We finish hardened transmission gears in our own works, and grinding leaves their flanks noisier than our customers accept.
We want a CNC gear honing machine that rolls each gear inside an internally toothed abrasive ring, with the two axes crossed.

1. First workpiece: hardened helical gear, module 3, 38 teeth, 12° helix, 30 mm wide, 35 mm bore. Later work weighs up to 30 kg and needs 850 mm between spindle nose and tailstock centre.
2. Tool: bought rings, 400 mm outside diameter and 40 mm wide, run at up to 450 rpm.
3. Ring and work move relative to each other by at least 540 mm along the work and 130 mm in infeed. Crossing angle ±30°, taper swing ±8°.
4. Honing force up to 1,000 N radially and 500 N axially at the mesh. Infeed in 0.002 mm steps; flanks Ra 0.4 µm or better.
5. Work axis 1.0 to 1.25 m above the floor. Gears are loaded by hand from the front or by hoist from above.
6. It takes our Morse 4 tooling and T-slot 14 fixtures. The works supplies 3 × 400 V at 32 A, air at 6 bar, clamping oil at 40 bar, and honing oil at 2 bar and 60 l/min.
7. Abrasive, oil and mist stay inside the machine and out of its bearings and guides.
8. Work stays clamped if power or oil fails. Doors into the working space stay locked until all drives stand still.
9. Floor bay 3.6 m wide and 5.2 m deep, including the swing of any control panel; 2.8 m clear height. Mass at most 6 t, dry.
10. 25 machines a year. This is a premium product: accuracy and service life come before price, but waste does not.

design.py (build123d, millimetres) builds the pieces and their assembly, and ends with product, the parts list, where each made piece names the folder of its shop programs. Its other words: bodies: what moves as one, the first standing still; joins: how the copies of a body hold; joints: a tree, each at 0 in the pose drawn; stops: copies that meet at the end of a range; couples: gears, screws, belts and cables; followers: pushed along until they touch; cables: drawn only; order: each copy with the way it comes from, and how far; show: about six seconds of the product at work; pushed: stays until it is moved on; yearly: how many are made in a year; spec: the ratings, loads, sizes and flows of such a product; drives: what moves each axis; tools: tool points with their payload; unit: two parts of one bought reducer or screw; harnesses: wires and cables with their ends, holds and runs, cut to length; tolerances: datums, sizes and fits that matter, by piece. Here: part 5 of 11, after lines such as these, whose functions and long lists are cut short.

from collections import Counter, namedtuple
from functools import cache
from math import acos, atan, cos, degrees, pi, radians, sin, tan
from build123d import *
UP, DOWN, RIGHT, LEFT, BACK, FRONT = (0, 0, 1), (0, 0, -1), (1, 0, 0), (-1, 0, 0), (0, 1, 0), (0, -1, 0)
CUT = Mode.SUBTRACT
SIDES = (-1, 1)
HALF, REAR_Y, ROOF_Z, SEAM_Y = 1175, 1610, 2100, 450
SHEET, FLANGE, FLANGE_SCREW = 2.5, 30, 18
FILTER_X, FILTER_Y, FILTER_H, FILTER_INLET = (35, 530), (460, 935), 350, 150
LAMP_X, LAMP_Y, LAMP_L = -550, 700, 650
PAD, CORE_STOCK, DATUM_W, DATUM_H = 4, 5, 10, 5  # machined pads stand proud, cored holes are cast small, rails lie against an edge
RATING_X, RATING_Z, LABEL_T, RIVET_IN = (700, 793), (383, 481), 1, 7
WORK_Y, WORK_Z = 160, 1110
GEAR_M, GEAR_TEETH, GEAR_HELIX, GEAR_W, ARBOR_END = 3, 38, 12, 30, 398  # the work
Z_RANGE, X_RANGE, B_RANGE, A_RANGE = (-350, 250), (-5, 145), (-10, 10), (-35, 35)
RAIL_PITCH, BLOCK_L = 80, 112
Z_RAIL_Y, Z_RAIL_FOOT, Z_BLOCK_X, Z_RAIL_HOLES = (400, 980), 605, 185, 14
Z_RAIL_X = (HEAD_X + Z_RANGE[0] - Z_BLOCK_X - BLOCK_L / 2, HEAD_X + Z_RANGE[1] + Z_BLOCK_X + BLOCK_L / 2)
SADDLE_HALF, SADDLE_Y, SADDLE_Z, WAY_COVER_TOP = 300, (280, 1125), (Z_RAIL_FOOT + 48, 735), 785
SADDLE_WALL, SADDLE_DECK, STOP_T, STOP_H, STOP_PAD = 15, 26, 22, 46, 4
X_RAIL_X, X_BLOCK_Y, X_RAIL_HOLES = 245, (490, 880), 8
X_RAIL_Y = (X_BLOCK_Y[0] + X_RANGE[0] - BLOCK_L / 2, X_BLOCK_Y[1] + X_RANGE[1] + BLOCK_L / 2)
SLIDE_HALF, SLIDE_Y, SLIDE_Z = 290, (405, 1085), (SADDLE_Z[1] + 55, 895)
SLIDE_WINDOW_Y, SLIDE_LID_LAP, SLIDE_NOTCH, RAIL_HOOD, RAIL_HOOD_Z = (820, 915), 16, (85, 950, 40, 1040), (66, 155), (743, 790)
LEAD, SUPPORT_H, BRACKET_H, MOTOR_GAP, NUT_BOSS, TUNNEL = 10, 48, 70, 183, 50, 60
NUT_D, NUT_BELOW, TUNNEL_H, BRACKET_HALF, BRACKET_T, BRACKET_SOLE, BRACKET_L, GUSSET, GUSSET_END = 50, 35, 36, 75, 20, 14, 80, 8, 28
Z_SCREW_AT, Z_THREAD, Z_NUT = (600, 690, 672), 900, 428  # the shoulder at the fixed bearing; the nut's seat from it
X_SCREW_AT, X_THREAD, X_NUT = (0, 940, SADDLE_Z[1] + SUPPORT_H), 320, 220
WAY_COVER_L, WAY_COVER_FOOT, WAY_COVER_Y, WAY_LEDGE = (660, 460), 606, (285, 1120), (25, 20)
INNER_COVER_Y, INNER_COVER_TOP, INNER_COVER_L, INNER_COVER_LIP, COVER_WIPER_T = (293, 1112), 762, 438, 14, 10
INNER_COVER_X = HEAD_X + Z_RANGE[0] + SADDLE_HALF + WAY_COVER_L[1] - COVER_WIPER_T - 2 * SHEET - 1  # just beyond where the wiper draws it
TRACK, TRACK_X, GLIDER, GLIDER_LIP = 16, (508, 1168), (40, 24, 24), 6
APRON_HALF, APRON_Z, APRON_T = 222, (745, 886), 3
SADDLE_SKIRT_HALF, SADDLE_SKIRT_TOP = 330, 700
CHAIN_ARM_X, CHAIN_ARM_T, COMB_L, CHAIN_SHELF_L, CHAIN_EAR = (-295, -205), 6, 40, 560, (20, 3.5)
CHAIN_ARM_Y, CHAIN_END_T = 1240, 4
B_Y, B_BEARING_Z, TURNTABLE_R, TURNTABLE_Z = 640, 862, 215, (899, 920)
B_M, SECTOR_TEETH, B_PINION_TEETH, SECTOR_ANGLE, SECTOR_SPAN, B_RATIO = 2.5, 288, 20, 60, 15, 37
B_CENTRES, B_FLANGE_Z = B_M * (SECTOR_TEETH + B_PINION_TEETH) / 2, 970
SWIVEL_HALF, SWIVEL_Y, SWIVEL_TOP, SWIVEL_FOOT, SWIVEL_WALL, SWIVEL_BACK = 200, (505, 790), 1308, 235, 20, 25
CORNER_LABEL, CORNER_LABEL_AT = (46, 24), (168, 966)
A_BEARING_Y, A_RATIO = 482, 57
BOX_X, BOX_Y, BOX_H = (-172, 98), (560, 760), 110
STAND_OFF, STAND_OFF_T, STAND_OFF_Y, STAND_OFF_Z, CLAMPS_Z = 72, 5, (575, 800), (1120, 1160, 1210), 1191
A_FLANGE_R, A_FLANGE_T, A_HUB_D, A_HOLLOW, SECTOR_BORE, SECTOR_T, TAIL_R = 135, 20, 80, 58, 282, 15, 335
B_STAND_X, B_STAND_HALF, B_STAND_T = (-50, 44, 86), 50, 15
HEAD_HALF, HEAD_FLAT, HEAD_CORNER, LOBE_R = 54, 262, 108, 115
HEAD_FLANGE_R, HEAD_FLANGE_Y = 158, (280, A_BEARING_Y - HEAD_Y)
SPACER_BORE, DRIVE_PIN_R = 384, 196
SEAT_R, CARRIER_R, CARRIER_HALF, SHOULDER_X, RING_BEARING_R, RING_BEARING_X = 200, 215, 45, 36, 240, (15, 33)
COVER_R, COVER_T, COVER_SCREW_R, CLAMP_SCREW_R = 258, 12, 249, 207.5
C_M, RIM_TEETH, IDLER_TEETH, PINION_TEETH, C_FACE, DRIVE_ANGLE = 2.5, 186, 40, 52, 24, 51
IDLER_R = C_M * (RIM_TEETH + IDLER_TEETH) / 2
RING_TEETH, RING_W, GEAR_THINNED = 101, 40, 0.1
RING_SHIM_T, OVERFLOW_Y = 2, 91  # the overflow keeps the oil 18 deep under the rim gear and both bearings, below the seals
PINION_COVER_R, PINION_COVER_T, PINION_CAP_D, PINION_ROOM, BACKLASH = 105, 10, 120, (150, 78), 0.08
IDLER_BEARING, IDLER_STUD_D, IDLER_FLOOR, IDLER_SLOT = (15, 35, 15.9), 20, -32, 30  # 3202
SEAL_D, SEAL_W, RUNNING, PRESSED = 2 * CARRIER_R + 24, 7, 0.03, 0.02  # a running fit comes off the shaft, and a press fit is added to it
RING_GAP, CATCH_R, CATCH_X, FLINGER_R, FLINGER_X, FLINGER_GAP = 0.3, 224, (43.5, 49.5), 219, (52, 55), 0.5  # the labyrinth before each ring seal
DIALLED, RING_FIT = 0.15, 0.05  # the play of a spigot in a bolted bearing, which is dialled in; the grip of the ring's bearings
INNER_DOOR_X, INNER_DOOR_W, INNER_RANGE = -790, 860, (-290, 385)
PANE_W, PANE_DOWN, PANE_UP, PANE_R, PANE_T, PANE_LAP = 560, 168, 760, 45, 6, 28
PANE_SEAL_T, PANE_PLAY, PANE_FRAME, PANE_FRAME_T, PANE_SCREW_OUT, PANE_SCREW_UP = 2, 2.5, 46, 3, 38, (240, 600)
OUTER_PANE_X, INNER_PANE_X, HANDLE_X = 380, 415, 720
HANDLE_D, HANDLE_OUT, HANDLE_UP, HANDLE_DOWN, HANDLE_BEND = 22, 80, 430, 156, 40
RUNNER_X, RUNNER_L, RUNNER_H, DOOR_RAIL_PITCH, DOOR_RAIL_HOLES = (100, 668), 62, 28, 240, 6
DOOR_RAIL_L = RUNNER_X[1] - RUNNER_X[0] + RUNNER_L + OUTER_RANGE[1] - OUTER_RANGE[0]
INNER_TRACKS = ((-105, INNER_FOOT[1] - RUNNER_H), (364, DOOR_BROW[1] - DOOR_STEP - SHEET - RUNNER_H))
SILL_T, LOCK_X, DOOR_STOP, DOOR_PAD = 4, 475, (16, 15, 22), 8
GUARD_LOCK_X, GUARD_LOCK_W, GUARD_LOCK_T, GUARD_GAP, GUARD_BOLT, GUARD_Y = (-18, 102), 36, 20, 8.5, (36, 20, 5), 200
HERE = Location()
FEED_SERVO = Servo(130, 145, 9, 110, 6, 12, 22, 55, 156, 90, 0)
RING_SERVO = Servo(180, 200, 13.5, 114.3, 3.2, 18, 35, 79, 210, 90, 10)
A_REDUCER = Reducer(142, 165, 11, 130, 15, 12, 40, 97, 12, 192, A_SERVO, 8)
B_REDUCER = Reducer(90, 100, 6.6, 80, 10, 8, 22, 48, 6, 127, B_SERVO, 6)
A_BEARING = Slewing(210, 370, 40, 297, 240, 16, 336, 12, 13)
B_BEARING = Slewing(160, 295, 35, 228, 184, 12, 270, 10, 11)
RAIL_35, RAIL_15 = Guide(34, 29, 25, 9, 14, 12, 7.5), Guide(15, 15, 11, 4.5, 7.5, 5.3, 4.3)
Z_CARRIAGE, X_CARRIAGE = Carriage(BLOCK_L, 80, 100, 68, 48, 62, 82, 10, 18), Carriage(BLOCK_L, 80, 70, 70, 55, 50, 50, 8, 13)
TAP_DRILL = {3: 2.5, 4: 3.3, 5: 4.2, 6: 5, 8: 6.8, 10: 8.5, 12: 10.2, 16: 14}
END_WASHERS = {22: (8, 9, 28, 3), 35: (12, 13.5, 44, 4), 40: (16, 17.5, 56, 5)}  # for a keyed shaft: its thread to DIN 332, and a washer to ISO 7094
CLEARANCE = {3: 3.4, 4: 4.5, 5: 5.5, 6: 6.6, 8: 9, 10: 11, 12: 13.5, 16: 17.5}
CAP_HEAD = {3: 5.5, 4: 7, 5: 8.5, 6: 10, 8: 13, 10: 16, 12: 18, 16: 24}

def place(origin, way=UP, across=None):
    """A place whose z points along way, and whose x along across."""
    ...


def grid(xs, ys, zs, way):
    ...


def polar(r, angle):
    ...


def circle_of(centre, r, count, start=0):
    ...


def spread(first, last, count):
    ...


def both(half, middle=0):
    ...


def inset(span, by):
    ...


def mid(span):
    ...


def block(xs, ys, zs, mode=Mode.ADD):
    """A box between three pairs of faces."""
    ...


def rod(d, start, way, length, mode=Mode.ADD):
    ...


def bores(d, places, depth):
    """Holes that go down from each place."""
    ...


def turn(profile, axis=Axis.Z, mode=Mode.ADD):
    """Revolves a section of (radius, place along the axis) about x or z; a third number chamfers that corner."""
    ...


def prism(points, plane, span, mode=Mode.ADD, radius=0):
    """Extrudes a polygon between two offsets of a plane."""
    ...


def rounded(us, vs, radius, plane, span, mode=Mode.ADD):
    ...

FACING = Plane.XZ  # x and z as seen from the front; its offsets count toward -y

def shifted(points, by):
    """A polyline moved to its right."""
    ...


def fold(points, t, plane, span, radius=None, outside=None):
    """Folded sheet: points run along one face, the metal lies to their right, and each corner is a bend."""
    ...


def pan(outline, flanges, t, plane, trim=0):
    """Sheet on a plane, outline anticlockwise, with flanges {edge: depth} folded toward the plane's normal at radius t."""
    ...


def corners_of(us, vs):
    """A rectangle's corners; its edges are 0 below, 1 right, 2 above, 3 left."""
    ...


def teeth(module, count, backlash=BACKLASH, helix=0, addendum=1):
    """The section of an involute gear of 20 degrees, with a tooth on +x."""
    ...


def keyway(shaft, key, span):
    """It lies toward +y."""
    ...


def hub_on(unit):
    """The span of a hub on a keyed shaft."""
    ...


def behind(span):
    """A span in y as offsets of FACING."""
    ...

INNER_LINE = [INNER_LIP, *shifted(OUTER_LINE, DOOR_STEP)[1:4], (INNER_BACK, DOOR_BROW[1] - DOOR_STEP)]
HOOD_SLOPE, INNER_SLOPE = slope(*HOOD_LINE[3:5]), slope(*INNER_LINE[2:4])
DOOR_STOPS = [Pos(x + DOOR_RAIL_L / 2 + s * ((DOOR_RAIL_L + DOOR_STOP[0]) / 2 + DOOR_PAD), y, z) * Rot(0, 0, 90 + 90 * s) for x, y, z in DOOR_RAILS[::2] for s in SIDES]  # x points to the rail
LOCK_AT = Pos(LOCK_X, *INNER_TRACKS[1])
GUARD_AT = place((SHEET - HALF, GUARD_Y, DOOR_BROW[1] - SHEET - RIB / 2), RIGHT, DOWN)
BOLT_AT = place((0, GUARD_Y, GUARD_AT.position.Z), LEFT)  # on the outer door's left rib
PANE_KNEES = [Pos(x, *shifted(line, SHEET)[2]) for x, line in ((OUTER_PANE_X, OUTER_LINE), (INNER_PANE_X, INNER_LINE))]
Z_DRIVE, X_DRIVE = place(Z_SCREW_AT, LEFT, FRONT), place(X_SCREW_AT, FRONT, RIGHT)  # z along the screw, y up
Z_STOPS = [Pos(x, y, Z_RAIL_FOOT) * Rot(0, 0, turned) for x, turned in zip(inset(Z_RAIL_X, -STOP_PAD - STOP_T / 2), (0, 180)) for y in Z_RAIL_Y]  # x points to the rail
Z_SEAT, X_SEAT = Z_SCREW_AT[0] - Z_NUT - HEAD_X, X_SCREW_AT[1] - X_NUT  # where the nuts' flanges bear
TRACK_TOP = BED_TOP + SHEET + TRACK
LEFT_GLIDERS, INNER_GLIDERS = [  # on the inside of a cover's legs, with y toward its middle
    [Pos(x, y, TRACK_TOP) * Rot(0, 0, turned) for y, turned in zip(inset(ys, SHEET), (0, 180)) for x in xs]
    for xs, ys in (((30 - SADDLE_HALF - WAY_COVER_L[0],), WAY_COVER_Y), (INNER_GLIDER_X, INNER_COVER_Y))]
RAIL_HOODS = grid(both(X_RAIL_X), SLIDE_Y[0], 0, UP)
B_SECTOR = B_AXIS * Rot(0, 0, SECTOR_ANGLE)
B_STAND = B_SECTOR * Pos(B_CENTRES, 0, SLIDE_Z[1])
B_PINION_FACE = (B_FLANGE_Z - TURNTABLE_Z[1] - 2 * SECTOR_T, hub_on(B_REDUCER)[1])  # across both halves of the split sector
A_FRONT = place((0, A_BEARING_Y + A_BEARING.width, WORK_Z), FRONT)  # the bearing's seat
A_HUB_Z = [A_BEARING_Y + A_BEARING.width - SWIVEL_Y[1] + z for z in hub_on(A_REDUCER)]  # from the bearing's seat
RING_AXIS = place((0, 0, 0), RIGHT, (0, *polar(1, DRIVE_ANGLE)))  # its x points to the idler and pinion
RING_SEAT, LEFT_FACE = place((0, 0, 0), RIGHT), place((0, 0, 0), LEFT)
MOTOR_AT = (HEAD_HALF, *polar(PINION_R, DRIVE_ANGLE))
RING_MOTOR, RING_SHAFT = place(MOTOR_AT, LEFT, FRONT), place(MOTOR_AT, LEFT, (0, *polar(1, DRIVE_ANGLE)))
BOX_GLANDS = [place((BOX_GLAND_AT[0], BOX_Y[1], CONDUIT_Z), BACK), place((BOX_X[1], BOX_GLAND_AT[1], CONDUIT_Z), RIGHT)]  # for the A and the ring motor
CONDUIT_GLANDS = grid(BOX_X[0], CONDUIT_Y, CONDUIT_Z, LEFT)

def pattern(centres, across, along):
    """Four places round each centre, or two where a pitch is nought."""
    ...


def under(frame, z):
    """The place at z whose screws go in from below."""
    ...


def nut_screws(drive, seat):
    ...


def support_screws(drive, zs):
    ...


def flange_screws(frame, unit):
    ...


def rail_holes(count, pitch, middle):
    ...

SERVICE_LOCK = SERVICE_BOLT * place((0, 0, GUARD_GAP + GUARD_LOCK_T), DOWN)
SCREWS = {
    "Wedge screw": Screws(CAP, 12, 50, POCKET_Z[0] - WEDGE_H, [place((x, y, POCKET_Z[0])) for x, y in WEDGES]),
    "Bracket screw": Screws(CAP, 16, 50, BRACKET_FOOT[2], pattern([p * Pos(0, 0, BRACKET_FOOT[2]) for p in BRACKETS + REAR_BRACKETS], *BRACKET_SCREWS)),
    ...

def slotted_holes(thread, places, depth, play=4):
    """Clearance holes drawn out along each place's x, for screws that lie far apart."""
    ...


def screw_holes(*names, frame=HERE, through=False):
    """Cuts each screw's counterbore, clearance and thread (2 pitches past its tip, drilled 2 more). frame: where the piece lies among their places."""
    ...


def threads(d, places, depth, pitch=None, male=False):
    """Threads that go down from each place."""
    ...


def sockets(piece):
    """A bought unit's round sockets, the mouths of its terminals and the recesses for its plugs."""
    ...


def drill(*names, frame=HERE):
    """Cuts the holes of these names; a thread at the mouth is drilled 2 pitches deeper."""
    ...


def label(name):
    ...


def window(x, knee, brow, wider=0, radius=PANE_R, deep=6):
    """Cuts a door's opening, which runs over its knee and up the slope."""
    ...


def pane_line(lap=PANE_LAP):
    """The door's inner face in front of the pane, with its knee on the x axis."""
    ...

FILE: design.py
def make_pane_rim():
    """Welded inside the door, it takes the frame's screws, so that nothing marks the outside."""
    line, thick = pane_line(PANE_FRAME), PANE_SEAL_T + PANE_T
    with BuildPart() as rim:
        fold(line, thick, Plane.YZ, both(PANE_W / 2 + PANE_FRAME))
        window(0, *line[1:], PANE_LAP + PANE_PLAY, 2 * PANE_PLAY, 2 * thick)
        screw_holes("Inner pane screw", frame=PANE_KNEES[1], through=True)
    return rim.part


def handle_path():
    y, z = INNER_LINE[2]
    top = INNER_SLOPE.from_local_coords((0, HANDLE_UP))
    feet = [(y, z - HANDLE_DOWN), (top.Y, top.Z)]
    return [(HANDLE_X, *p) for p in (feet[0], *shifted([feet[0], (y, z), feet[1]], -HANDLE_OUT), feet[1])]


def make_door_handle():
    with BuildPart() as handle:
        with BuildLine() as way:
            FilletPolyline(*handle_path(), radius=HANDLE_BEND)
        with BuildSketch(Plane(handle_path()[0], z_dir=FRONT)):
            Circle(HANDLE_D / 2)
        sweep(path=way.wire())
        screw_holes("Handle screw")
    return handle.part


def make_door_stop():
    with BuildPart() as stop:
        block(both(DOOR_STOP[0] / 2), both(DOOR_STOP[1] / 2), (0, DOOR_STOP[2]))
        screw_holes("Door stop screw", frame=DOOR_STOPS[0])
    return stop.part


def make_door_lock():
    """Safety switch with guard locking."""
    with BuildPart() as lock:
        block((0, 190), both(20), (0, 42))
        block((0, 30), both(9), (19, 23), CUT)
        screw_holes("Door lock screw", frame=LOCK_AT)
        sockets("Door lock")
    return lock.part


def make_door_pad():
    """It takes the knock of a door's runner."""
    long, wide, high = DOOR_STOP
    with BuildPart() as pad:
        rounded(both(wide / 2), (1, high), 2, Plane.YZ, (long / 2, long / 2 + DOOR_PAD))
    return pad.part


def make_door_tongue():
    y, z = INNER_TRACKS[1]
    with BuildPart() as tongue:
        block((INNER_DOOR_W - 40, INNER_DOOR_W - 4), both(8, y), (z + 19.5, z + RUNNER_H))
        block((INNER_DOOR_W - 4, INNER_DOOR_W + 42), both(8, y), (z + 19.5, z + 22.5))
        screw_holes("Tongue screw")
    return tongue.part


def make_guard_lock():
    """A slim safety switch with guard locking: a spring latches the bolt's head, and current frees it.."""
    with BuildPart() as lock:
        rounded(GUARD_LOCK_X, both(GUARD_LOCK_W / 2), 4, Plane.XY, (0, GUARD_LOCK_T))
        turn([(0, 3), (6.5, 3), (6.5, GUARD_LOCK_T - 2), (8.5, GUARD_LOCK_T), (0, GUARD_LOCK_T)], mode=CUT)
        screw_holes("Guard lock screw", frame=GUARD_AT)
    return lock.part


def make_guard_bolt():
    """The lock's coded actuator."""
    long, wide, thick = GUARD_BOLT
    with BuildPart() as bolt:
        rounded(both(long / 2), both(wide / 2), 3, Plane.XY, (0, thick))
        turn([(0, thick), (4, thick), (4, 16), (5.5, 16), (5.5, 23, 2.5), (0, 23)])
        screw_holes("Guard bolt screw", frame=BOLT_AT)
    return bolt.part


def make_lock_bracket():
    """Welded inside the right wall, it holds the guard lock in the service door's opening."""
    wall, (x, y, z) = HALF - SHEET, SERVICE_LOCK.position
    with BuildPart() as bracket:
        fold([(x, y + 22), (x, y - 22), (wall, y - 46), (wall, y - 90)], SILL_T, Plane.XY, [z + end for end in inset(GUARD_LOCK_X, -4)])
        screw_holes("Service lock screw")
    return bracket.part


def make_work_lamp():
    """It hangs under z = 0."""
    with BuildPart() as lamp:
        rod(70, (-LAMP_L / 2, 0, -37), RIGHT, LAMP_L)
        block(both(LAMP_L / 2 + 22), both(15), (-4, 0))
        screw_holes("Lamp screw", frame=Pos(LAMP_X, LAMP_Y, ROOF_Z))
        sockets("Work lamp")
    return lamp.part


FILTER_TOP = ROOF_Z + SHEET + FILTER_H
FILTER_BUTTONS = grid(FILTER_X[1] - 48, FILTER_Y[0], [FILTER_TOP - 76 - 60 * k for k in range(3)], FRONT)


def make_mist_filter():
    """An electrostatic filter with its cell door, latch and control strip at the front."""
    button = filter_button()
    with BuildPart() as unit:
        block(FILTER_X, FILTER_Y, (ROOF_Z + SHEET, FILTER_TOP))
        fillet(unit.edges().filter_by(Axis.Y), 4)
        rounded((FILTER_X[0] + 4, FILTER_X[1] - 88), (ROOF_Z + 8, FILTER_TOP - 5), 3, FACING, behind((FILTER_Y[0] - 4, FILTER_Y[0])))
        block(both(14, FILTER_X[1] - 128), (FILTER_Y[0] - 4, FILTER_Y[0] + 8), (FILTER_TOP - 122, FILTER_TOP - 40), CUT)
        with Locations(*FILTER_BUTTONS):
            add(button)
        with Locations(*[Pos(0, 0, -12) * p for p in FILTER_BUTTONS]):  # legend plates
            Box(32, 56, 3)
        heads = [place((FILTER_X[0] + 25, FILTER_Y[0] - 4, FILTER_TOP - 20), FRONT), place((FILTER_X[1] - 25, FILTER_Y[0], FILTER_TOP - 20), FRONT),
                 *grid(FILTER_X[1], inset(FILTER_Y, 28), inset((ROOF_Z + SHEET, FILTER_TOP), 20), RIGHT)]
        with Locations(*heads):  # the screws of its panels
            Cylinder(6, 6)
        bores(4, raised(heads, 3), 2)
        rod(FILTER_INLET, (mid(FILTER_X), mid(FILTER_Y), ROOF_Z), UP, 60, CUT)
        with Locations(*grid(mid(FILTER_X), FILTER_Y[1], spread(ROOF_Z + 70, FILTER_TOP - 70, 8), UP)):  # outlet
            Box(380, 16, 14, mode=CUT)
        screw_holes("Filter screw")
        sockets("Mist filter")
    return unit.part


def filter_button():
    with BuildPart() as button:
        turn([(0, 0), (15, 0), (15, 8), (11, 10), (11, 13), (0, 14)])
    return button.part


# ---------------------------------------------------------------- bought guides and drives

def rail_section(guide, play=0):
    w, waist, h = guide.width / 2 + play, guide.waist / 2 + play, guide.height
    half = [(w, 0), (w, 0.3 * h + play), (waist, 0.45 * h + play), (waist, 0.6 * h - play), (w, 0.75 * h - play), (w, h + play)]
    return half + [(-y, z) for y, z in half[::-1]]


def rail(guide, length, holes, pitch):
    with BuildPart() as bar:
        prism(rail_section(guide), Plane.YZ, both(length / 2))
        with Locations(*grid(rail_holes(holes, pitch, 0), 0, guide.height, UP)):
            CounterBoreHole(guide.hole / 2, guide.head / 2, guide.sink)
    return bar.part

def make_z_rail():
    return rail(RAIL_35, Z_RAIL_X[1] - Z_RAIL_X[0], Z_RAIL_HOLES, RAIL_PITCH)


def make_x_rail():
    return rail(RAIL_35, X_RAIL_Y[1] - X_RAIL_Y[0], X_RAIL_HOLES, RAIL_PITCH)


def make_door_rail():
    return rail(RAIL_15, DOOR_RAIL_L, DOOR_RAIL_HOLES, DOOR_RAIL_PITCH)


def make_carriage(guide, size):
    """A steel body between two end caps with wipers."""
    with BuildPart() as carriage:
        block(both(size.length / 2), both(size.body / 2 - 1), (guide.gap, size.height - 1))
        block(both(size.steel / 2), both(size.body / 2), (guide.gap, size.height))
        block(both(size.steel / 2), both(size.width / 2), (size.height - 18, size.height))
        prism(rail_section(guide, 0.05), Plane.YZ, both(size.length / 2), CUT)
        bores(size.thread, carriage_holes(size), size.deep)
        if guide == RAIL_35:  # the oil port
            bores(3, [Pos(0, 0, size.height)], size.height)
    return carriage.part


def carriage_holes(size):
    return pattern([Pos(0, 0, size.height)], size.along, size.across)


def make_rail_stop():
    with BuildPart() as stop:
        block(both(STOP_T / 2), both(RAIL_35.width / 2), (0, STOP_H))
        screw_holes("Z stop screw", frame=Z_STOPS[0])
    return stop.part


def make_stop_pad():
    """The carriage's end cap meets it above the rail."""
    with BuildPart() as pad:
        rounded(both(15), (RAIL_35.height + 2, STOP_H - 1), 2, Plane.YZ, (STOP_T / 2, STOP_T / 2 + STOP_PAD))
    return pad.part


def make_ball_screw(thread, free_end):
    """32 x 10; the shoulder for the fixed bearing lies on z = 0."""
    far = [(16, thread), (12.5, thread), (12.5, thread + 20), (0, thread + 20)] if free_end else [(16, thread - 2), (14, thread), (0, thread)]
    with BuildPart() as screw:
        turn([(0, -105), (10, -105), (10, -75), (12.5, -75), (12.5, 0), (16, 0), *far])
    return screw.part


def make_ball_nut():
    """The flange seats on z = 0."""
    with BuildPart() as nut:
        turn([(16.05, -12), (40, -12), (40, 0), (NUT_D / 2 - 0.02, 0), (NUT_D / 2 - 0.02, 53, 1), (16.05, 53)])
        rod(3, (0, 0, NUT_BOSS / 2), BACK, NUT_D, CUT)  # the oil port
        for side in SIDES:
            block(both(40), (side * 31, side * 41), (-12, 0), CUT)
        bores(9, nut_screws(HERE, 0), 12)
    return nut.part


def make_lock_nut(thread, outside, width):
    with BuildPart() as nut:
        turn(corners_of((thread / 2, outside / 2), (0, width)))
        with PolarLocations(outside / 2, 4):
            Box(5, 6, 2 * width, mode=CUT)
    return nut.part


def support_block(span, holes):
    with BuildPart() as housing:
        block(both(53), (-SUPPORT_H, 70 - SUPPORT_H), span)
        block(both(32), (-SUPPORT_H, 80 - SUPPORT_H), span)
        bores(11, support_screws(HERE, holes), 70)
    return housing.part


def make_fixed_support():
    """BK25."""
    with BuildPart() as support:
        add(support_block((-44, -2), (-34, -12)))
        block(both(31), both(31), (-56, -44))
        rod(38.2, (0, 0, 0), DOWN, 56, CUT)
    return support.part


def make_free_support():
    """BF25."""
    with BuildPart() as support:
        add(support_block(both(15), (0,)))
        turn([(0, -15), (26, -15), (26, -7.5), (17.1, -7.5), (17.1, 7.5), (26, 7.5), (26, 15), (0, 15)], mode=CUT)
    return support.part


@cache
def make_race(bore, outside, width):
    """A ring on z = 0, with broken edges: one ring of a bearing, a washer, a seal or a rotor."""
    with BuildPart() as ring:
        turn([(r, z, 0.5) for r, z in corners_of((bore / 2, outside / 2), (0, width))])
    return ring.part


def make_coupling():
    """Metal bellows between two clamping hubs; the motor's end lies on z = 0."""
    folds = [(32 - 5 * (k % 2 == 0), 27 + 29 * k / 8) for k in range(9)]
    with BuildPart() as coupling:
        turn([(11, 0), (33, 0), (33, 27), *folds, (33, 56), (33, 83), (10, 83), (10, 53), (22, 53), (22, 32), (11, 32)])
    return coupling.part


def make_motor_bracket():
    """It lies in the screw's frame."""
    face, floor = -MOTOR_GAP, -BRACKET_H
    wall, end = face + BRACKET_T, face + BRACKET_L
    with BuildPart() as bracket:
        prism([(floor, face), (-floor, face), (-floor, wall), (0, wall), (floor + GUSSET_END, end), (floor, end)], Plane.YZ, both(BRACKET_HALF))
        rounded(both(BRACKET_HALF - GUSSET), (floor + BRACKET_SOLE, 2 * BRACKET_H), 8.5, Plane.XY, (wall, end), CUT)
        rod(FEED_SERVO.spigot, (0, 0, face), UP, BRACKET_T, CUT)
        screw_holes("Z bracket screw", "Z motor screw", frame=Z_DRIVE, through=True)
        drill("Z bracket dowel", frame=Z_DRIVE)
    return bracket.part


def square_flange(unit):
    """Flange, spigot and holes of a servo motor or a reducer; the flange seats on z = 0."""
    rounded(both(unit.square / 2), both(unit.square / 2), unit.square / 14, Plane.XY, (-unit.flange, 0))
    rod(unit.spigot - RUNNING, (0, 0, 0), UP, unit.spigot_h)
    bores(unit.hole, flange_screws(HERE, unit), unit.flange)


def servo_sockets(servo):
    """The mouths of its M23 power socket and its M17 encoder socket."""
    return place((0, servo.square / 2 + 16, 56 - servo.length), BACK), place((0, servo.encoder / 2 + 15, 17 - servo.length), BACK)


def make_servo_case(servo):
    cap = servo.length - 34
    with BuildPart() as case:
        square_flange(servo)
        with BuildSketch(Plane.XY.offset(-servo.flange)):
            RegularPolygon(servo.square / 2 - 1, 8, major_radius=False, rotation=22.5)
        extrude(amount=servo.flange - cap)
        rod(servo.encoder, (0, 0, -cap), DOWN, servo.length - cap)
        for d, socket in zip((23, 17), servo_sockets(servo)):
            rod(d, socket.position, FRONT, 18)
        rod(collar(servo) + 0.2, (0, 0, servo.spigot_h), DOWN, servo.spigot_h + 90, CUT)
    return case.part


def collar(unit):
    """A keyed shaft has a shoulder for its hub."""
    return unit.shaft + 5 * bool(unit.key)


def make_output_shaft(unit, inside=89.9):
    with BuildPart() as shaft:
        rod(collar(unit), (0, 0, -inside), UP, inside + hub_on(unit)[0])
        rod(unit.shaft + PRESSED * bool(unit.key), (0, 0, 0), UP, unit.shaft_l)
        if unit.key:
            block(both(unit.key / 2 - 0.02), (unit.shaft / 3, unit.shaft / 2 + 2.5), (unit.shaft_l * 0.45, unit.shaft_l - 2))
            d = END_WASHERS[unit.shaft][0]
            bores(d, [Pos(0, 0, unit.shaft_l)], 2.5 * d)
    return shaft.part


def end_thread(unit):
    d = END_WASHERS[unit.shaft][0]
    return threads(d, [Pos(0, 0, unit.shaft_l)], 2.5 * d)


def end_washer(frame, unit):
    return frame * Pos(0, 0, hub_on(unit)[1]) * make_race(*END_WASHERS[unit.shaft][1:])


def hub_span(reducer):
    return reducer.servo.spigot_h + 2 - reducer.length, reducer.servo.shaft_l + 2 - reducer.length


def make_reducer_housing(reducer):
    servo, back = reducer.servo, -reducer.length
    with BuildPart() as housing:
        square_flange(reducer)
        rod(reducer.square - 4, (0, 0, -reducer.flange), DOWN, reducer.length - reducer.flange)
        rounded(both(servo.square / 2), both(servo.square / 2), servo.square / 14, Plane.XY, (back, back + 30))
        rod(servo.spigot + 0.05, (0, 0, back), UP, servo.spigot_h + 1, CUT)
        rod(servo.shaft + 24.2, (0, 0, back), UP, servo.shaft_l + 2.1, CUT)
        rod(collar(reducer) + 0.2, (0, 0, back), UP, reducer.length + reducer.spigot_h, CUT)
        bores(reducer.thread, adapter_holes(reducer), 22)
    return housing.part


def adapter_holes(reducer):
    return circle_of(under(HERE, -reducer.length), reducer.servo.circle / 2, 4, 45)


def make_reducer_shaft(reducer):
    return make_output_shaft(reducer, -hub_span(reducer)[1] - 0.5)


def make_reducer_hub(reducer):
    with BuildPart() as hub:
        turn(corners_of((reducer.servo.shaft / 2, reducer.servo.shaft / 2 + 12), hub_span(reducer)))
    return hub.part


def make_slewing_outer(bearing):
    with BuildPart() as ring:
        turn(corners_of((bearing.split / 2 + 0.05, bearing.outside / 2), (0, bearing.width)))
        with Locations(*circle_of(Pos(0, 0, bearing.width), bearing.outer_circle / 2, 12)):
            CounterBoreHole(CLEARANCE[bearing.thread] / 2, CAP_HEAD[bearing.thread] / 2 + 0.75, bearing.sink)
    return ring.part


def slewing_holes(bearing):
    return circle_of(Pos(0, 0, bearing.width), bearing.inner_circle / 2, bearing.inner_holes)


def make_slewing_inner(bearing):
    with BuildPart() as ring:
        turn(corners_of((bearing.bore / 2, bearing.split / 2 - 0.05), (0, bearing.width)))
        bores(bearing.thread, slewing_holes(bearing), bearing.width)
    return ring.part


# ---------------------------------------------------------------- saddle, cross slide and swivels

def saddle_casting():
    """A deck between two walls, with pads for the carriages, the X rails and the screw."""
    _, y, z = Z_SCREW_AT
    low, top = SADDLE_Z[0] + PAD, SADDLE_Z[1] - PAD
    edge, datum = Z_RAIL_Y[0] - Z_CARRIAGE.width / 2, RAIL_35.width / 2 - X_RAIL_X
    with BuildPart() as saddle:
        block(both(SADDLE_HALF), SADDLE_Y, (low, WAY_COVER_TOP))
        block(both(SADDLE_HALF - SADDLE_WALL), SADDLE_Y, (top, WAY_COVER_TOP), CUT)
        for side in SIDES:  # the way covers lie on these ledges
            block((side * SADDLE_HALF, side * (SADDLE_HALF + WAY_LEDGE[0])), inset(WAY_COVER_Y, 7), (WAY_COVER_TOP - SHEET - WAY_LEDGE[1], WAY_COVER_TOP - SHEET))
        block(CHAIN_ARM_X, (SADDLE_Y[1], CHAIN_ARM_Y), (low, top))
        for x in both(X_RAIL_X):
            block(both(RAIL_35.width / 2 + DATUM_W, x), SADDLE_Y, (top, SADDLE_Z[1]))
        block((datum, datum + DATUM_W), SADDLE_Y, (top, SADDLE_Z[1] + DATUM_H))
        block(both(58), (X_SCREW_AT[1] - 5, X_SCREW_AT[1] + 50), (top, SADDLE_Z[1]))
        for x in both(Z_BLOCK_X):
            for rail_y in Z_RAIL_Y:
                block(both(45, x), both(Z_CARRIAGE.width / 2 + DATUM_W, rail_y), (SADDLE_Z[0], low))
            block(both(45, x), (edge - DATUM_W, edge), (SADDLE_Z[0] - DATUM_H, low))
        block(both(SADDLE_HALF), both(TUNNEL, y), (low, z + TUNNEL_H), CUT)
        block((Z_SEAT - NUT_BOSS, Z_SEAT), both(48, y), (z - NUT_BELOW, z + TUNNEL_H))
        for ys in ((Z_RAIL_Y[0] + 70, y - TUNNEL - 20), (y + TUNNEL + 20, Z_RAIL_Y[1] - 70)):
            for xs in ((20 - SADDLE_HALF, -10), (10, SADDLE_HALF - 20)):
                rounded(xs, ys, 15, Plane.XY, (low, top - SADDLE_DECK), CUT)
    return saddle.part


def bracket_recess():
    """Where the X motor's bracket stands in the saddle's deck: x, y and its floor."""
    return both(BRACKET_HALF + 13), (X_SCREW_AT[1] + MOTOR_GAP - BRACKET_L - 13, SADDLE_Y[1] + 30), X_SCREW_AT[2] - BRACKET_H


def make_saddle():
    xs, ys, floor = bracket_recess()
    with BuildPart() as saddle:
        add(saddle_casting())
        rod(NUT_D, (Z_SEAT, *Z_SCREW_AT[1:]), LEFT, NUT_BOSS, CUT)
        rounded(xs, ys, 12.5, Plane.XY, (floor, SADDLE_Z[1]), CUT)
        screw_holes("Z block screw", "Way cover screw", "Saddle skirt screw", "Chain arm screw", "Z nut screw", "X rail screw", "X stop screw", "X support screw", "X bracket screw")
        drill("X bracket dowel", "Saddle eye", "Saddle gallery", "Saddle cross way", "Z feed", "Z ring seat", "Z nut feed", "Z nut access")
    return saddle.part


def slide_casting():
    _, y, z = X_SCREW_AT
    low, top, datum = SLIDE_Z[0] + PAD, SLIDE_Z[1], X_CARRIAGE.width / 2 - X_RAIL_X
    with BuildPart() as slide:
        block(both(SLIDE_HALF), SLIDE_Y, (low, top))
        chamfer(slide.edges().group_by(Axis.Z)[-1], 3)
        for block_y in X_BLOCK_Y:
            for x in both(X_RAIL_X):
                block(both(X_CARRIAGE.width / 2 + DATUM_W, x), both(45, block_y), (SLIDE_Z[0], low))
            block((datum, datum + DATUM_W), both(45, block_y), (SLIDE_Z[0] - DATUM_H, low))
        block(both(TUNNEL), (y - X_THREAD - X_RANGE[1] - 10, SLIDE_Y[1]), (low, z + TUNNEL_H + 3), CUT)
        block(both(48), (X_SEAT - NUT_BOSS, X_SEAT), (z - NUT_BELOW, z + TUNNEL_H + 3))
        rounded(both(TUNNEL), SLIDE_WINDOW_Y, 15, Plane.XY, SLIDE_Z, CUT)  # for the nut's screws
        rounded(both(SLIDE_NOTCH[0]), (SLIDE_NOTCH[1], SLIDE_Y[1] + 20), 8, Plane.XY, (low, z + BRACKET_HALF + 5), CUT)  # it runs over the motor's bracket
        rounded(both(SLIDE_NOTCH[2]), (SLIDE_NOTCH[3], SLIDE_Y[1] + 20), 15, Plane.XY, SLIDE_Z, CUT)  # and round the motor's plugs
        for side in SIDES:
            for ys, deep in (((SLIDE_Y[0] + 25, B_Y - 10), 38), ((B_Y + 10, SLIDE_WINDOW_Y[0] - 25), 38), ((SLIDE_WINDOW_Y[0], SLIDE_NOTCH[1] - 25), 75)):
                rounded(both(55, side * 135), ys, 15, Plane.XY, (low, low + deep), CUT)
        rod(B_BEARING.outside - 2 * CORE_STOCK, (0, B_Y, B_BEARING_Z + CORE_STOCK), UP, top - B_BEARING_Z, CUT)
    return slide.part


def slide_lid(play=0):
    return both(TUNNEL + SLIDE_LID_LAP + play), inset(SLIDE_WINDOW_Y, -SLIDE_LID_LAP - play)


def make_slide_lid():
    """It lies flush, in sealant, over the X screw."""
    with BuildPart() as lid:
        rounded(*slide_lid(), 12.5, Plane.XY, (SLIDE_Z[1] - SHEET, SLIDE_Z[1]))
        screw_holes("Slide lid screw")
    return lid.part


def make_rail_hood():
    """It runs ahead of the cross slide and covers an X rail over the whole travel."""
    (wide, long), (foot, top) = RAIL_HOOD, RAIL_HOOD_Z
    with BuildPart() as hood:
        pan(corners_of(both(wide / 2), (4 * SHEET, long)), dict.fromkeys((1, 2, 3), top - foot), SHEET, Plane((0, 0, top), x_dir=RIGHT, z_dir=DOWN))
        fold([(-20, top), (-SHEET, top), (-SHEET, top + 35)], SHEET, Plane.YZ, both(X_RAIL_X - APRON_HALF - 2))
        screw_holes("Rail hood screw", frame=RAIL_HOODS[0])
    return hood.part


def make_cross_slide():
    with BuildPart() as slide:
        add(slide_casting())
        rod(NUT_D, (0, X_SEAT, X_SCREW_AT[2]), FRONT, NUT_BOSS, CUT)
        rod(B_BEARING.outside, (0, B_Y, B_BEARING_Z), UP, SLIDE_Z[1] - B_BEARING_Z, CUT)
        rod(B_BEARING.split + 6, (0, B_Y, B_BEARING_Z), DOWN, 2, CUT)
        rounded(*slide_lid(0.5), 12.5, Plane.XY, (SLIDE_Z[1] - SHEET, SLIDE_Z[1]), CUT)
        screw_holes("X block screw", "X nut screw", "Apron screw", "Rail hood screw", "Slide lid screw", "B bearing screw", "B stand screw")
        drill("B stand dowel", "Slide eye", "Slide gallery", "Slide cross way", "X feed", "X ring seat", "X nut feed", "X nut access")
    return slide.part


def make_apron():
    with BuildPart() as apron:
        block(both(APRON_HALF), (SLIDE_Y[0] - APRON_T, SLIDE_Y[0]), APRON_Z)
        screw_holes("Apron screw")
    return apron.part


def make_apron_strip():
    with BuildPart() as strip:
        block(both(APRON_HALF), (SLIDE_Y[0] - 2 * APRON_T, SLIDE_Y[0] - APRON_T), (APRON_Z[1] - 20, APRON_Z[1]))
        screw_holes("Apron screw")
    return strip.part


def make_saddle_skirt():
    """It shuts the front between the way covers, and laps over both."""
    with BuildPart() as skirt:
        rounded(both(SADDLE_SKIRT_HALF), (WAY_COVER_FOOT, SADDLE_SKIRT_TOP), 5, FACING, behind((SADDLE_Y[0] - SHEET, SADDLE_Y[0])))
        screw_holes("Saddle skirt screw")
    return skirt.part


def way_cover(side):
    """A hood that runs with the saddle over the Z ways. The left one's far end rides on gliders, the right one's on the inner cover."""
    near, far = SADDLE_HALF + 0.5, SADDLE_HALF + WAY_COVER_L[side > 0]
    legs = WAY_COVER_TOP - WAY_COVER_FOOT
    with BuildPart() as cover:
        pan(corners_of(sorted((side * near, side * far)), behind(WAY_COVER_Y)), {0: legs, 2: legs, 2 - side: 20}, SHEET, Plane((0, 0, WAY_COVER_TOP), x_dir=RIGHT, z_dir=DOWN))
        screw_holes("Way cover screw")
        if side > 0:
            slotted_holes(4, SCREWS["Wiper screw"].places, SHEET, play=2)
        else:
            screw_holes("Left glider screw")
    return cover.part


def make_left_way_cover():
    return way_cover(-1)


def make_right_way_cover():
    return way_cover(1)


def make_inner_way_cover():
    """The second stage of the right cover, over the rails' ends and the Z drive: the saddle pushes its lip, and the wiper draws it back.."""
    near, top, legs = INNER_COVER_X, INNER_COVER_TOP, INNER_COVER_TOP - WAY_COVER_FOOT
    with BuildPart() as cover:
        pan(corners_of((near + 4 * SHEET, near + INNER_COVER_L), behind(INNER_COVER_Y)), {0: legs, 2: legs, 1: 16}, SHEET, Plane((0, 0, top), x_dir=RIGHT, z_dir=DOWN))
        fold([(near + SHEET, top + INNER_COVER_LIP), (near + SHEET, top), (near + 20, top)], SHEET, FACING, behind(inset(INNER_COVER_Y, 10)))
        screw_holes("Inner glider screw")
    return cover.part


def make_cover_wiper():
    face = SADDLE_HALF + WAY_COVER_L[1] - SHEET
    with BuildPart() as wiper:
        block((face - COVER_WIPER_T, face), INNER_COVER_Y, (INNER_COVER_TOP + 0.2, WAY_COVER_TOP - 2 * SHEET))
        chamfer(wiper.edges().filter_by(Axis.Y).group_by(Axis.Z)[0].sort_by(Axis.X)[0], SHEET + 1)  # clears the bend of the lip
        screw_holes("Wiper screw", through=True)
    return wiper.part


def make_glider():
    """It carries a cover on its track, and its lip guides it."""
    long, wide, high = GLIDER
    with BuildPart() as glider:
        block(both(long / 2), (0, wide), (0, high))
        block(both(long / 2), (0, GLIDER_LIP), (WAY_COVER_FOOT - TRACK_TOP, 0))
        screw_holes("Left glider screw", frame=LEFT_GLIDERS[0])
    return glider.part


def make_cover_track():
    """Bright square bar, welded to the tray."""
    with BuildPart() as track:
        Box(TRACK_X[1] - TRACK_X[0], TRACK, TRACK)
        drill("Cover stop")
    return track.part


def wedge(radii, span):
    """The corners of a slice about +x that holds the ring between two radii."""
    return [polar(r, a) for r, a in ((radii[0], -span), (radii[1] / cos(radians(span)), -span), (radii[1] / cos(radians(span)), span), (radii[0], span))]


def turntable_casting():
    """A disc with a pad for the swivel housing and a tail for the sector."""
    low, top = TURNTABLE_Z
    with BuildPart() as table:
        with BuildSketch(Plane((0, B_Y, low))):
            Circle(TAIL_R)
            Polygon((0, 0), *[polar(400, SECTOR_ANGLE + side * SECTOR_SPAN) for side in SIDES], align=None, mode=Mode.INTERSECT)
            Circle(TURNTABLE_R)
            Polygon(*corners_of(both(SWIVEL_FOOT), (-60, SWIVEL_Y[1] - B_Y)), align=None)
        extrude(amount=top - low)
        rod(B_BEARING.split - 4, (0, B_Y, low), DOWN, low - B_BEARING_Z - B_BEARING.width)
        rod(B_BEARING.bore - DIALLED, (0, B_Y, low), DOWN, 8)
        rod(120, (0, B_Y, top), DOWN, 40, CUT)
    return table.part


def make_turntable():
    with BuildPart() as table:
        add(turntable_casting())
        screw_holes("Turntable screw", "Sector screw", "Swivel foot screw", through=True)
        drill("Sector dowel", "Swivel dowel")
    return table.part


def sector_blank(section, upper=False):
    """The slice of a gear, or of its blank, that the pinion runs on."""
    with BuildPart() as sector:
        with BuildSketch(Plane.XY.offset(TURNTABLE_Z[1] + upper * SECTOR_T)):
            add(section)
            Polygon(*wedge((200, 400), SECTOR_SPAN), align=None, mode=Mode.INTERSECT)
            Circle(SECTOR_BORE, mode=CUT)
        extrude(amount=SECTOR_T)
        screw_holes("Sector screw", frame=B_SECTOR)
        if not upper:
            drill("Sector dowel", frame=B_SECTOR)
    return sector.part


def make_b_sector():
    """The dowelled half of the split sector."""
    return sector_blank(teeth(B_M, SECTOR_TEETH))


def make_counter_sector():
    """The upper half is pushed round onto the pinion's other flanks and clamped there, so that the swivel has no play."""
    return sector_blank(teeth(B_M, SECTOR_TEETH), upper=True)


def gear(module, count, span):
    with BuildSketch(Plane.XY.offset(span[0])) as section:
        add(teeth(module, count))
    extrude(section.sketch, span[1] - span[0], dir=UP)


def keyed_hub(unit, d):
    """A hub on a motor's or reducer's shaft, bored H7."""
    low, high = hub_on(unit)
    turn([(0, low), (d / 2, low, 0.5), (d / 2, high, 0.5), (0, high)])
    turn([(0, low), (unit.shaft / 2 + 0.5, low), (unit.shaft / 2, low + 0.5), (unit.shaft / 2, high), (0, high)], mode=CUT)
    keyway(unit.shaft, unit.key, (low, high))


def make_b_pinion():
    with BuildPart() as pinion:
        gear(B_M, B_PINION_TEETH, B_PINION_FACE)
        keyed_hub(B_REDUCER, 36)
    return pinion.part


def make_b_stand():
    top, (tip, near, far) = B_FLANGE_Z - SLIDE_Z[1], B_STAND_X
    with BuildPart() as stand:
        prism([(near, 0), (far, 0), (far, top), (tip, top), (tip, top - B_STAND_T), (near, top - B_STAND_T)], FACING, both(B_STAND_HALF))
        rod(B_REDUCER.spigot, (0, 0, top), DOWN, B_STAND_T, CUT)
        screw_holes("B stand screw", "B reducer screw", frame=B_STAND)
        drill("B stand dowel", frame=B_STAND)
    return stand.part


def swivel_casting():
    """A box, open below, with the A bearing in its front wall and the reducer in its back."""
    low, seat = TURNTABLE_Z[1], A_BEARING_Y + A_BEARING.width
    with BuildPart() as housing:
        block(both(SWIVEL_HALF), SWIVEL_Y, (low, SWIVEL_TOP))
        chamfer(housing.edges().group_by(Axis.Z)[-1], 2)
        block(both(SWIVEL_FOOT), (B_Y - 55, SWIVEL_Y[1]), (low, low + 30))
        rounded(both(SWIVEL_HALF - SWIVEL_WALL), (seat + 33, SWIVEL_Y[1] - SWIVEL_BACK), 15, Plane.XY, (low, SWIVEL_TOP - SWIVEL_WALL), CUT)
        rod(45, (0, B_Y, SWIVEL_TOP), DOWN, 42)  # for the eye bolt
        rod(A_BEARING.split + 5, (0, SWIVEL_Y[0], WORK_Z), BACK, 60, CUT)
        rod(A_BEARING.outside - 2 * CORE_STOCK, (0, seat - CORE_STOCK, WORK_Z), FRONT, A_BEARING.width, CUT)
        rod(A_REDUCER.spigot - 2 * CORE_STOCK, (0, SWIVEL_Y[1], WORK_Z), FRONT, SWIVEL_BACK, CUT)
    return housing.part


def make_swivel_housing():
    with BuildPart() as housing:
        add(swivel_casting())
        bores(A_BEARING.outside, [A_FRONT * Pos(0, 0, A_BEARING.width)], A_BEARING.width)
        rod(A_REDUCER.spigot, (0, SWIVEL_Y[1], WORK_Z), FRONT, SWIVEL_BACK, CUT)
        screw_holes("Swivel foot screw", "A bearing screw", "A reducer screw", "Box screw", "Stand-off screw", "Swivel clip screw")
        drill("Swivel dowel", "Swivel eye", "Swivel label rivet")
    return housing.part


def make_stand_off():
    """It holds the clamps of the conduits and the oil hose off the swivel housing."""
    (low, web, high), wall = STAND_OFF_Z, -SWIVEL_HALF
    with BuildPart() as bracket:
        fold([(wall - STAND_OFF_T, low), (wall - STAND_OFF_T, web), (wall - STAND_OFF, web), (wall - STAND_OFF, high)], STAND_OFF_T, FACING, behind(STAND_OFF_Y))
        screw_holes("Stand-off screw", "Conduit clamp screw", "Hose clamp screw")
    return bracket.part


def make_swivel_label():
    return label("Swivel label")


def make_corner_label():
    """One in each lower corner of the swivel's face; glued instead of riveted."""
    with BuildPart() as plate:
        rounded(*[both(size / 2) for size in CORNER_LABEL], 3, Plane.XY, (0, LABEL_T))
    return plate.part


def make_a_shaft():
    """From the bearing's inner ring to the reducer."""
    end, step = A_HUB_Z
    spigot, hub, bore = (A_BEARING.bore - DIALLED) / 2, A_HUB_D / 2, A_REDUCER.shaft / 2
    with BuildPart() as shaft:
        turn([(A_HOLLOW / 2, 5, 1), (spigot, 5, 1), (spigot, 0), (A_FLANGE_R, 0, 1), (A_FLANGE_R, -A_FLANGE_T, 1), (hub + 15, -A_FLANGE_T), (hub, -A_FLANGE_T - 15), (hub, end, 1),
              (bore, end, 0.5), (bore, step), (A_HOLLOW / 2, step)])
        keyway(A_REDUCER.shaft, A_REDUCER.key, (end, step))
        screw_holes("A shaft screw", frame=A_FRONT)
    return shaft.part


def make_junction_box():
    with BuildPart() as box:
        rounded(BOX_X, BOX_Y, 12, Plane.XY, (SWIVEL_TOP, SWIVEL_TOP + BOX_H - 20))
        rounded(inset(BOX_X, -2), inset(BOX_Y, -2), 14, Plane.XY, (SWIVEL_TOP + BOX_H - 20, SWIVEL_TOP + BOX_H))
        rounded(inset(BOX_X, 3), inset(BOX_Y, 3), 9, Plane.XY, (SWIVEL_TOP + 3, SWIVEL_TOP + BOX_H - 3), CUT)
        rounded(inset(BOX_X, 36), (SWIVEL_TOP + 8, SWIVEL_TOP + BOX_H - 26), 6, FACING, behind((BOX_Y[0] - 2, BOX_Y[0])))  # the blank gland plate
        for y in inset(BOX_Y, 30):
            block(inset(BOX_X, -18), both(12, y), (SWIVEL_TOP, SWIVEL_TOP + 4))
        for gland in CONDUIT_GLANDS:
            rod(52, gland.position, RIGHT, 10)
        bores(40, CONDUIT_GLANDS, 10)
        for gland in BOX_GLANDS:
            rod(36, gland.position, -Plane(gland).z_dir, 10)
        bores(25, BOX_GLANDS, 10)
        screw_holes("Box screw")
    return box.part


# ---------------------------------------------------------------- ring head

def head_casting():
    """An octagon round the ring, a lobe for the drive and a round flange for the A bearing."""
    _, lobe_y, lobe_z = MOTOR_AT
    top, (face, back) = lobe_z + LOBE_R, HEAD_FLANGE_Y
    edge = (HEAD_FLANGE_R ** 2 - HEAD_HALF ** 2) ** 0.5 - 2
    outline = [(-HEAD_FLAT, -HEAD_CORNER), (-HEAD_CORNER, -HEAD_FLAT), (HEAD_CORNER, -HEAD_FLAT), (face + 8, -edge), (face + 40, -edge), (face + 40, edge - 20), (back - 4, edge), (back - 4, lobe_z), (lobe_y, top), (top - HEAD_FLAT - HEAD_CORNER, top), (-HEAD_FLAT, HEAD_CORNER)]
    with BuildPart() as body:
        with BuildSketch(Plane.YZ.offset(-HEAD_HALF)):
            Polygon(*outline, align=None)
            with Locations((lobe_y, lobe_z)):
                Circle(LOBE_R)
        extrude(amount=2 * HEAD_HALF)
        chamfer(body.edges().filter_by(Plane.YZ), 3)
    with BuildPart() as head:
        with BuildSketch() as neck:
            Polygon(*corners_of(both(HEAD_FLANGE_R + 1), (face, back - 2)), align=None)
            Polygon(*corners_of(both(HEAD_HALF), (face - 20, face)), align=None)
            fillet([v for v in neck.vertices() if abs(v.Y - face) < 0.1 and abs(v.X) < HEAD_HALF + 1], 18)
        extrude(amount=HEAD_FLANGE_R + 1, both=True)
        rod(2 * HEAD_FLANGE_R, (0, back, 0), FRONT, 100, Mode.INTERSECT)
        add(body.part)
        rod(A_BEARING.split - 5, (0, back, 0), FRONT, 2)
        rod(A_BEARING.bore - DIALLED, (0, back, 0), BACK, 5)
        rod(2 * (RING_BEARING_R - CORE_STOCK), (-HEAD_HALF, 0, 0), RIGHT, 2 * HEAD_HALF, CUT)
        with BuildSketch(Plane(RING_AXIS)):  # the idler's slot
            with Locations((IDLER_R - 40, 0)):
                SlotCenterToCenter(80, C_M * IDLER_TEETH + 14)
        extrude(amount=IDLER_SLOT / 2, both=True, mode=CUT)
        rod(PINION_ROOM[0], (-HEAD_HALF, lobe_y, lobe_z), RIGHT, PINION_ROOM[1], CUT)
        rod(RING_SERVO.spigot - 2 * CORE_STOCK, MOTOR_AT, LEFT, HEAD_HALF, CUT)
    return head.part


def make_head_housing():
    with BuildPart() as head:
        add(head_casting())
        rod(2 * RING_BEARING_R, (-HEAD_HALF, 0, 0), RIGHT, 2 * HEAD_HALF, CUT)
        bores(2 * COVER_R + 1, [face * Pos(0, 0, HEAD_HALF) for face in (LEFT_FACE, RING_SEAT)], COVER_T)
        rod(RING_SERVO.spigot, MOTOR_AT, LEFT, HEAD_HALF, CUT)
        bores(2 * PINION_COVER_R + 1, [RING_MOTOR * Pos(0, 0, 2 * HEAD_HALF)], PINION_COVER_T)
        screw_holes("Head screw", "Head cover screw", "Ring motor screw", "Pinion cover screw", "Oil block screw")
        drill("Idler stud", "Gear feed", "Gear drain", "Catch drain", "Head eye", "Head label rivet")
    return head.part

def head_cover(frame, shim=0):
    """Its spigot sets the bearing and holds the seal; z points outward. What gets past the flinger is caught in a groove before the seal, and drains to the underside."""
    face, seat, spigot, seal = HEAD_HALF - COVER_T, RING_BEARING_X[1] + shim, RING_BEARING_R - RUNNING, RING_BEARING_X[1] + 1
    bore, recess, floor = CARRIER_R + RING_GAP, FLINGER_R + FLINGER_GAP, FLINGER_X[0] - FLINGER_GAP
    with BuildPart() as cover:
        turn([(recess, HEAD_HALF, 2), (COVER_R, HEAD_HALF, 0.5), (COVER_R, face, 0.5), (spigot, face), (spigot, seat, 1), (CARRIER_R + 15, seat), (CARRIER_R + 15, seal),
              (SEAL_D / 2, seal, 0.5), (SEAL_D / 2, seal + SEAL_W), (bore, seal + SEAL_W), *corners_of((bore, CATCH_R), CATCH_X), (bore, floor), (recess, floor)])
        screw_holes("Head cover screw", frame=frame, through=True)
        drill("Catch drain", frame=frame)
    return cover.part


def make_left_head_cover():
    return head_cover(LEFT_FACE)


def make_right_head_cover():
    return head_cover(RING_SEAT, RING_SHIM_T)


def make_ring_shim():
    """Ground to suit the measured stack, it sets the preload of the ring's bearings."""
    with BuildPart() as shim:
        turn(corners_of((CARRIER_R + 15.5, RING_BEARING_R - 0.5), (0, RING_SHIM_T)))
    return shim.part


def make_ring_carrier():
    """The ring's seat, 400 H6, with the rim gear between its two bearing seats; the seals' lands run on 12 past them."""
    shoulder, r = RING_BEARING_X[0], CARRIER_R
    with BuildPart() as carrier:
        gear(C_M, RIM_TEETH, both(C_FACE / 2))
        turn([(0, -CARRIER_HALF), (r, -CARRIER_HALF, 1), (r, -shoulder), (r + 10, -shoulder), (r + 10, shoulder), (r, shoulder), (r, CARRIER_HALF, 1), (0, CARRIER_HALF)])
        turn([(0, -CARRIER_HALF), (SEAT_R + 1, -CARRIER_HALF), (SEAT_R, 1 - CARRIER_HALF), (SEAT_R, SHOULDER_X), (SEAT_R - 6, SHOULDER_X), (SEAT_R - 6, CARRIER_HALF), (0, CARRIER_HALF)], mode=CUT)
        screw_holes("Ring clamp screw", "Flinger screw", frame=RING_AXIS)
    return carrier.part


def flinger_rim(face):
    """The section of a lip that laps over the cover's bore and throws the oil clear of it, from the carrier's end outward."""
    return [(CARRIER_R, face, 0.5), (CARRIER_R, FLINGER_X[0]), (FLINGER_R, FLINGER_X[0]), (FLINGER_R, FLINGER_X[1], 0.5)]


def make_clamp_ring():
    """Its spigot presses the honing ring against the spacer, its pin times the ring's teeth, and its rim is the left flinger."""
    face, spigot = CARRIER_HALF + 0.5, SEAT_R - RUNNING
    rim = [(r, -x, *broken) for r, x, *broken in flinger_rim(face)]
    with BuildPart() as ring:
        turn([*rim, (SPACER_BORE / 2, -FLINGER_X[1], 0.5), (SPACER_BORE / 2, -RING_W / 2), (spigot, -RING_W / 2, 0.5), (spigot, -face)])
        drill("Drive pin")
        screw_holes("Ring clamp screw", frame=RING_AXIS)
    return ring.part


def make_flinger():
    """On the carrier's right end, centred in its bore."""
    spigot, bore = SEAT_R - 6 - RUNNING, SPACER_BORE / 2 - 2
    with BuildPart() as ring:
        turn([*flinger_rim(CARRIER_HALF), (bore, FLINGER_X[1], 0.5), (bore, CARRIER_HALF - 3), (spigot, CARRIER_HALF - 3, 0.5), (spigot, CARRIER_HALF)])
        screw_holes("Flinger screw", frame=RING_AXIS)
    return ring.part


def make_ring_spacer():
    with BuildPart() as ring:
        turn(corners_of((SPACER_BORE / 2, SEAT_R - RUNNING), (RING_W / 2, SHOULDER_X)))
        chamfer(ring.edges().filter_by(GeomType.CIRCLE), 0.8)
    return ring.part


def make_honing_ring():
    """Corundum in resin, 400 x 40. Its spaces are as wide as the work's teeth and a quarter module deeper, so both flanks bear and the tips run free."""
    with BuildPart() as ring:
        with BuildSketch():
            Circle(SEAT_R - 0.03)
            add(teeth(GEAR_M, RING_TEETH, GEAR_THINNED, addendum=1.25), rotation=180, mode=CUT)
            Circle(GEAR_M * (RING_TEETH - 2) / 2, mode=CUT)
        extrude(amount=RING_W / 2, both=True)
        rod(4.1, (DRIVE_PIN_R, 0, -RING_W / 2), UP, 7, CUT)
    return ring.part


def make_idler():
    """It runs on one double-row bearing, which is pressed against its shoulder.."""
    (_, outside, width), (low, high) = IDLER_BEARING, both(C_FACE / 2)
    with BuildPart() as idler:
        gear(C_M, IDLER_TEETH, (low, high))
        turn([(0, low), (outside / 2 + 0.5, low), (outside / 2, low + 0.5), (outside / 2, low + width), (outside / 2 - 2.5, low + width), (outside / 2 - 2.5, high), (0, high)], mode=CUT)
    return idler.part


def make_idler_stud():
    """Pressed into the head."""
    bore, _, width = IDLER_BEARING
    shoulder, body, journal = width - C_FACE / 2, (IDLER_STUD_D + PRESSED) / 2, (bore - 0.01) / 2
    with BuildPart() as stud:
        turn([(0, IDLER_FLOOR + 2), (journal, IDLER_FLOOR + 2, 1), (journal, shoulder), (body, shoulder, 0.5), (body, HEAD_HALF - 0.5, 0.5),
              (4, HEAD_HALF - 0.5), (4, HEAD_HALF - 15), (TAP_DRILL[8] / 2, HEAD_HALF - 15), (TAP_DRILL[8] / 2, HEAD_HALF - 19), (0, HEAD_HALF - 19)])
    return stud.part
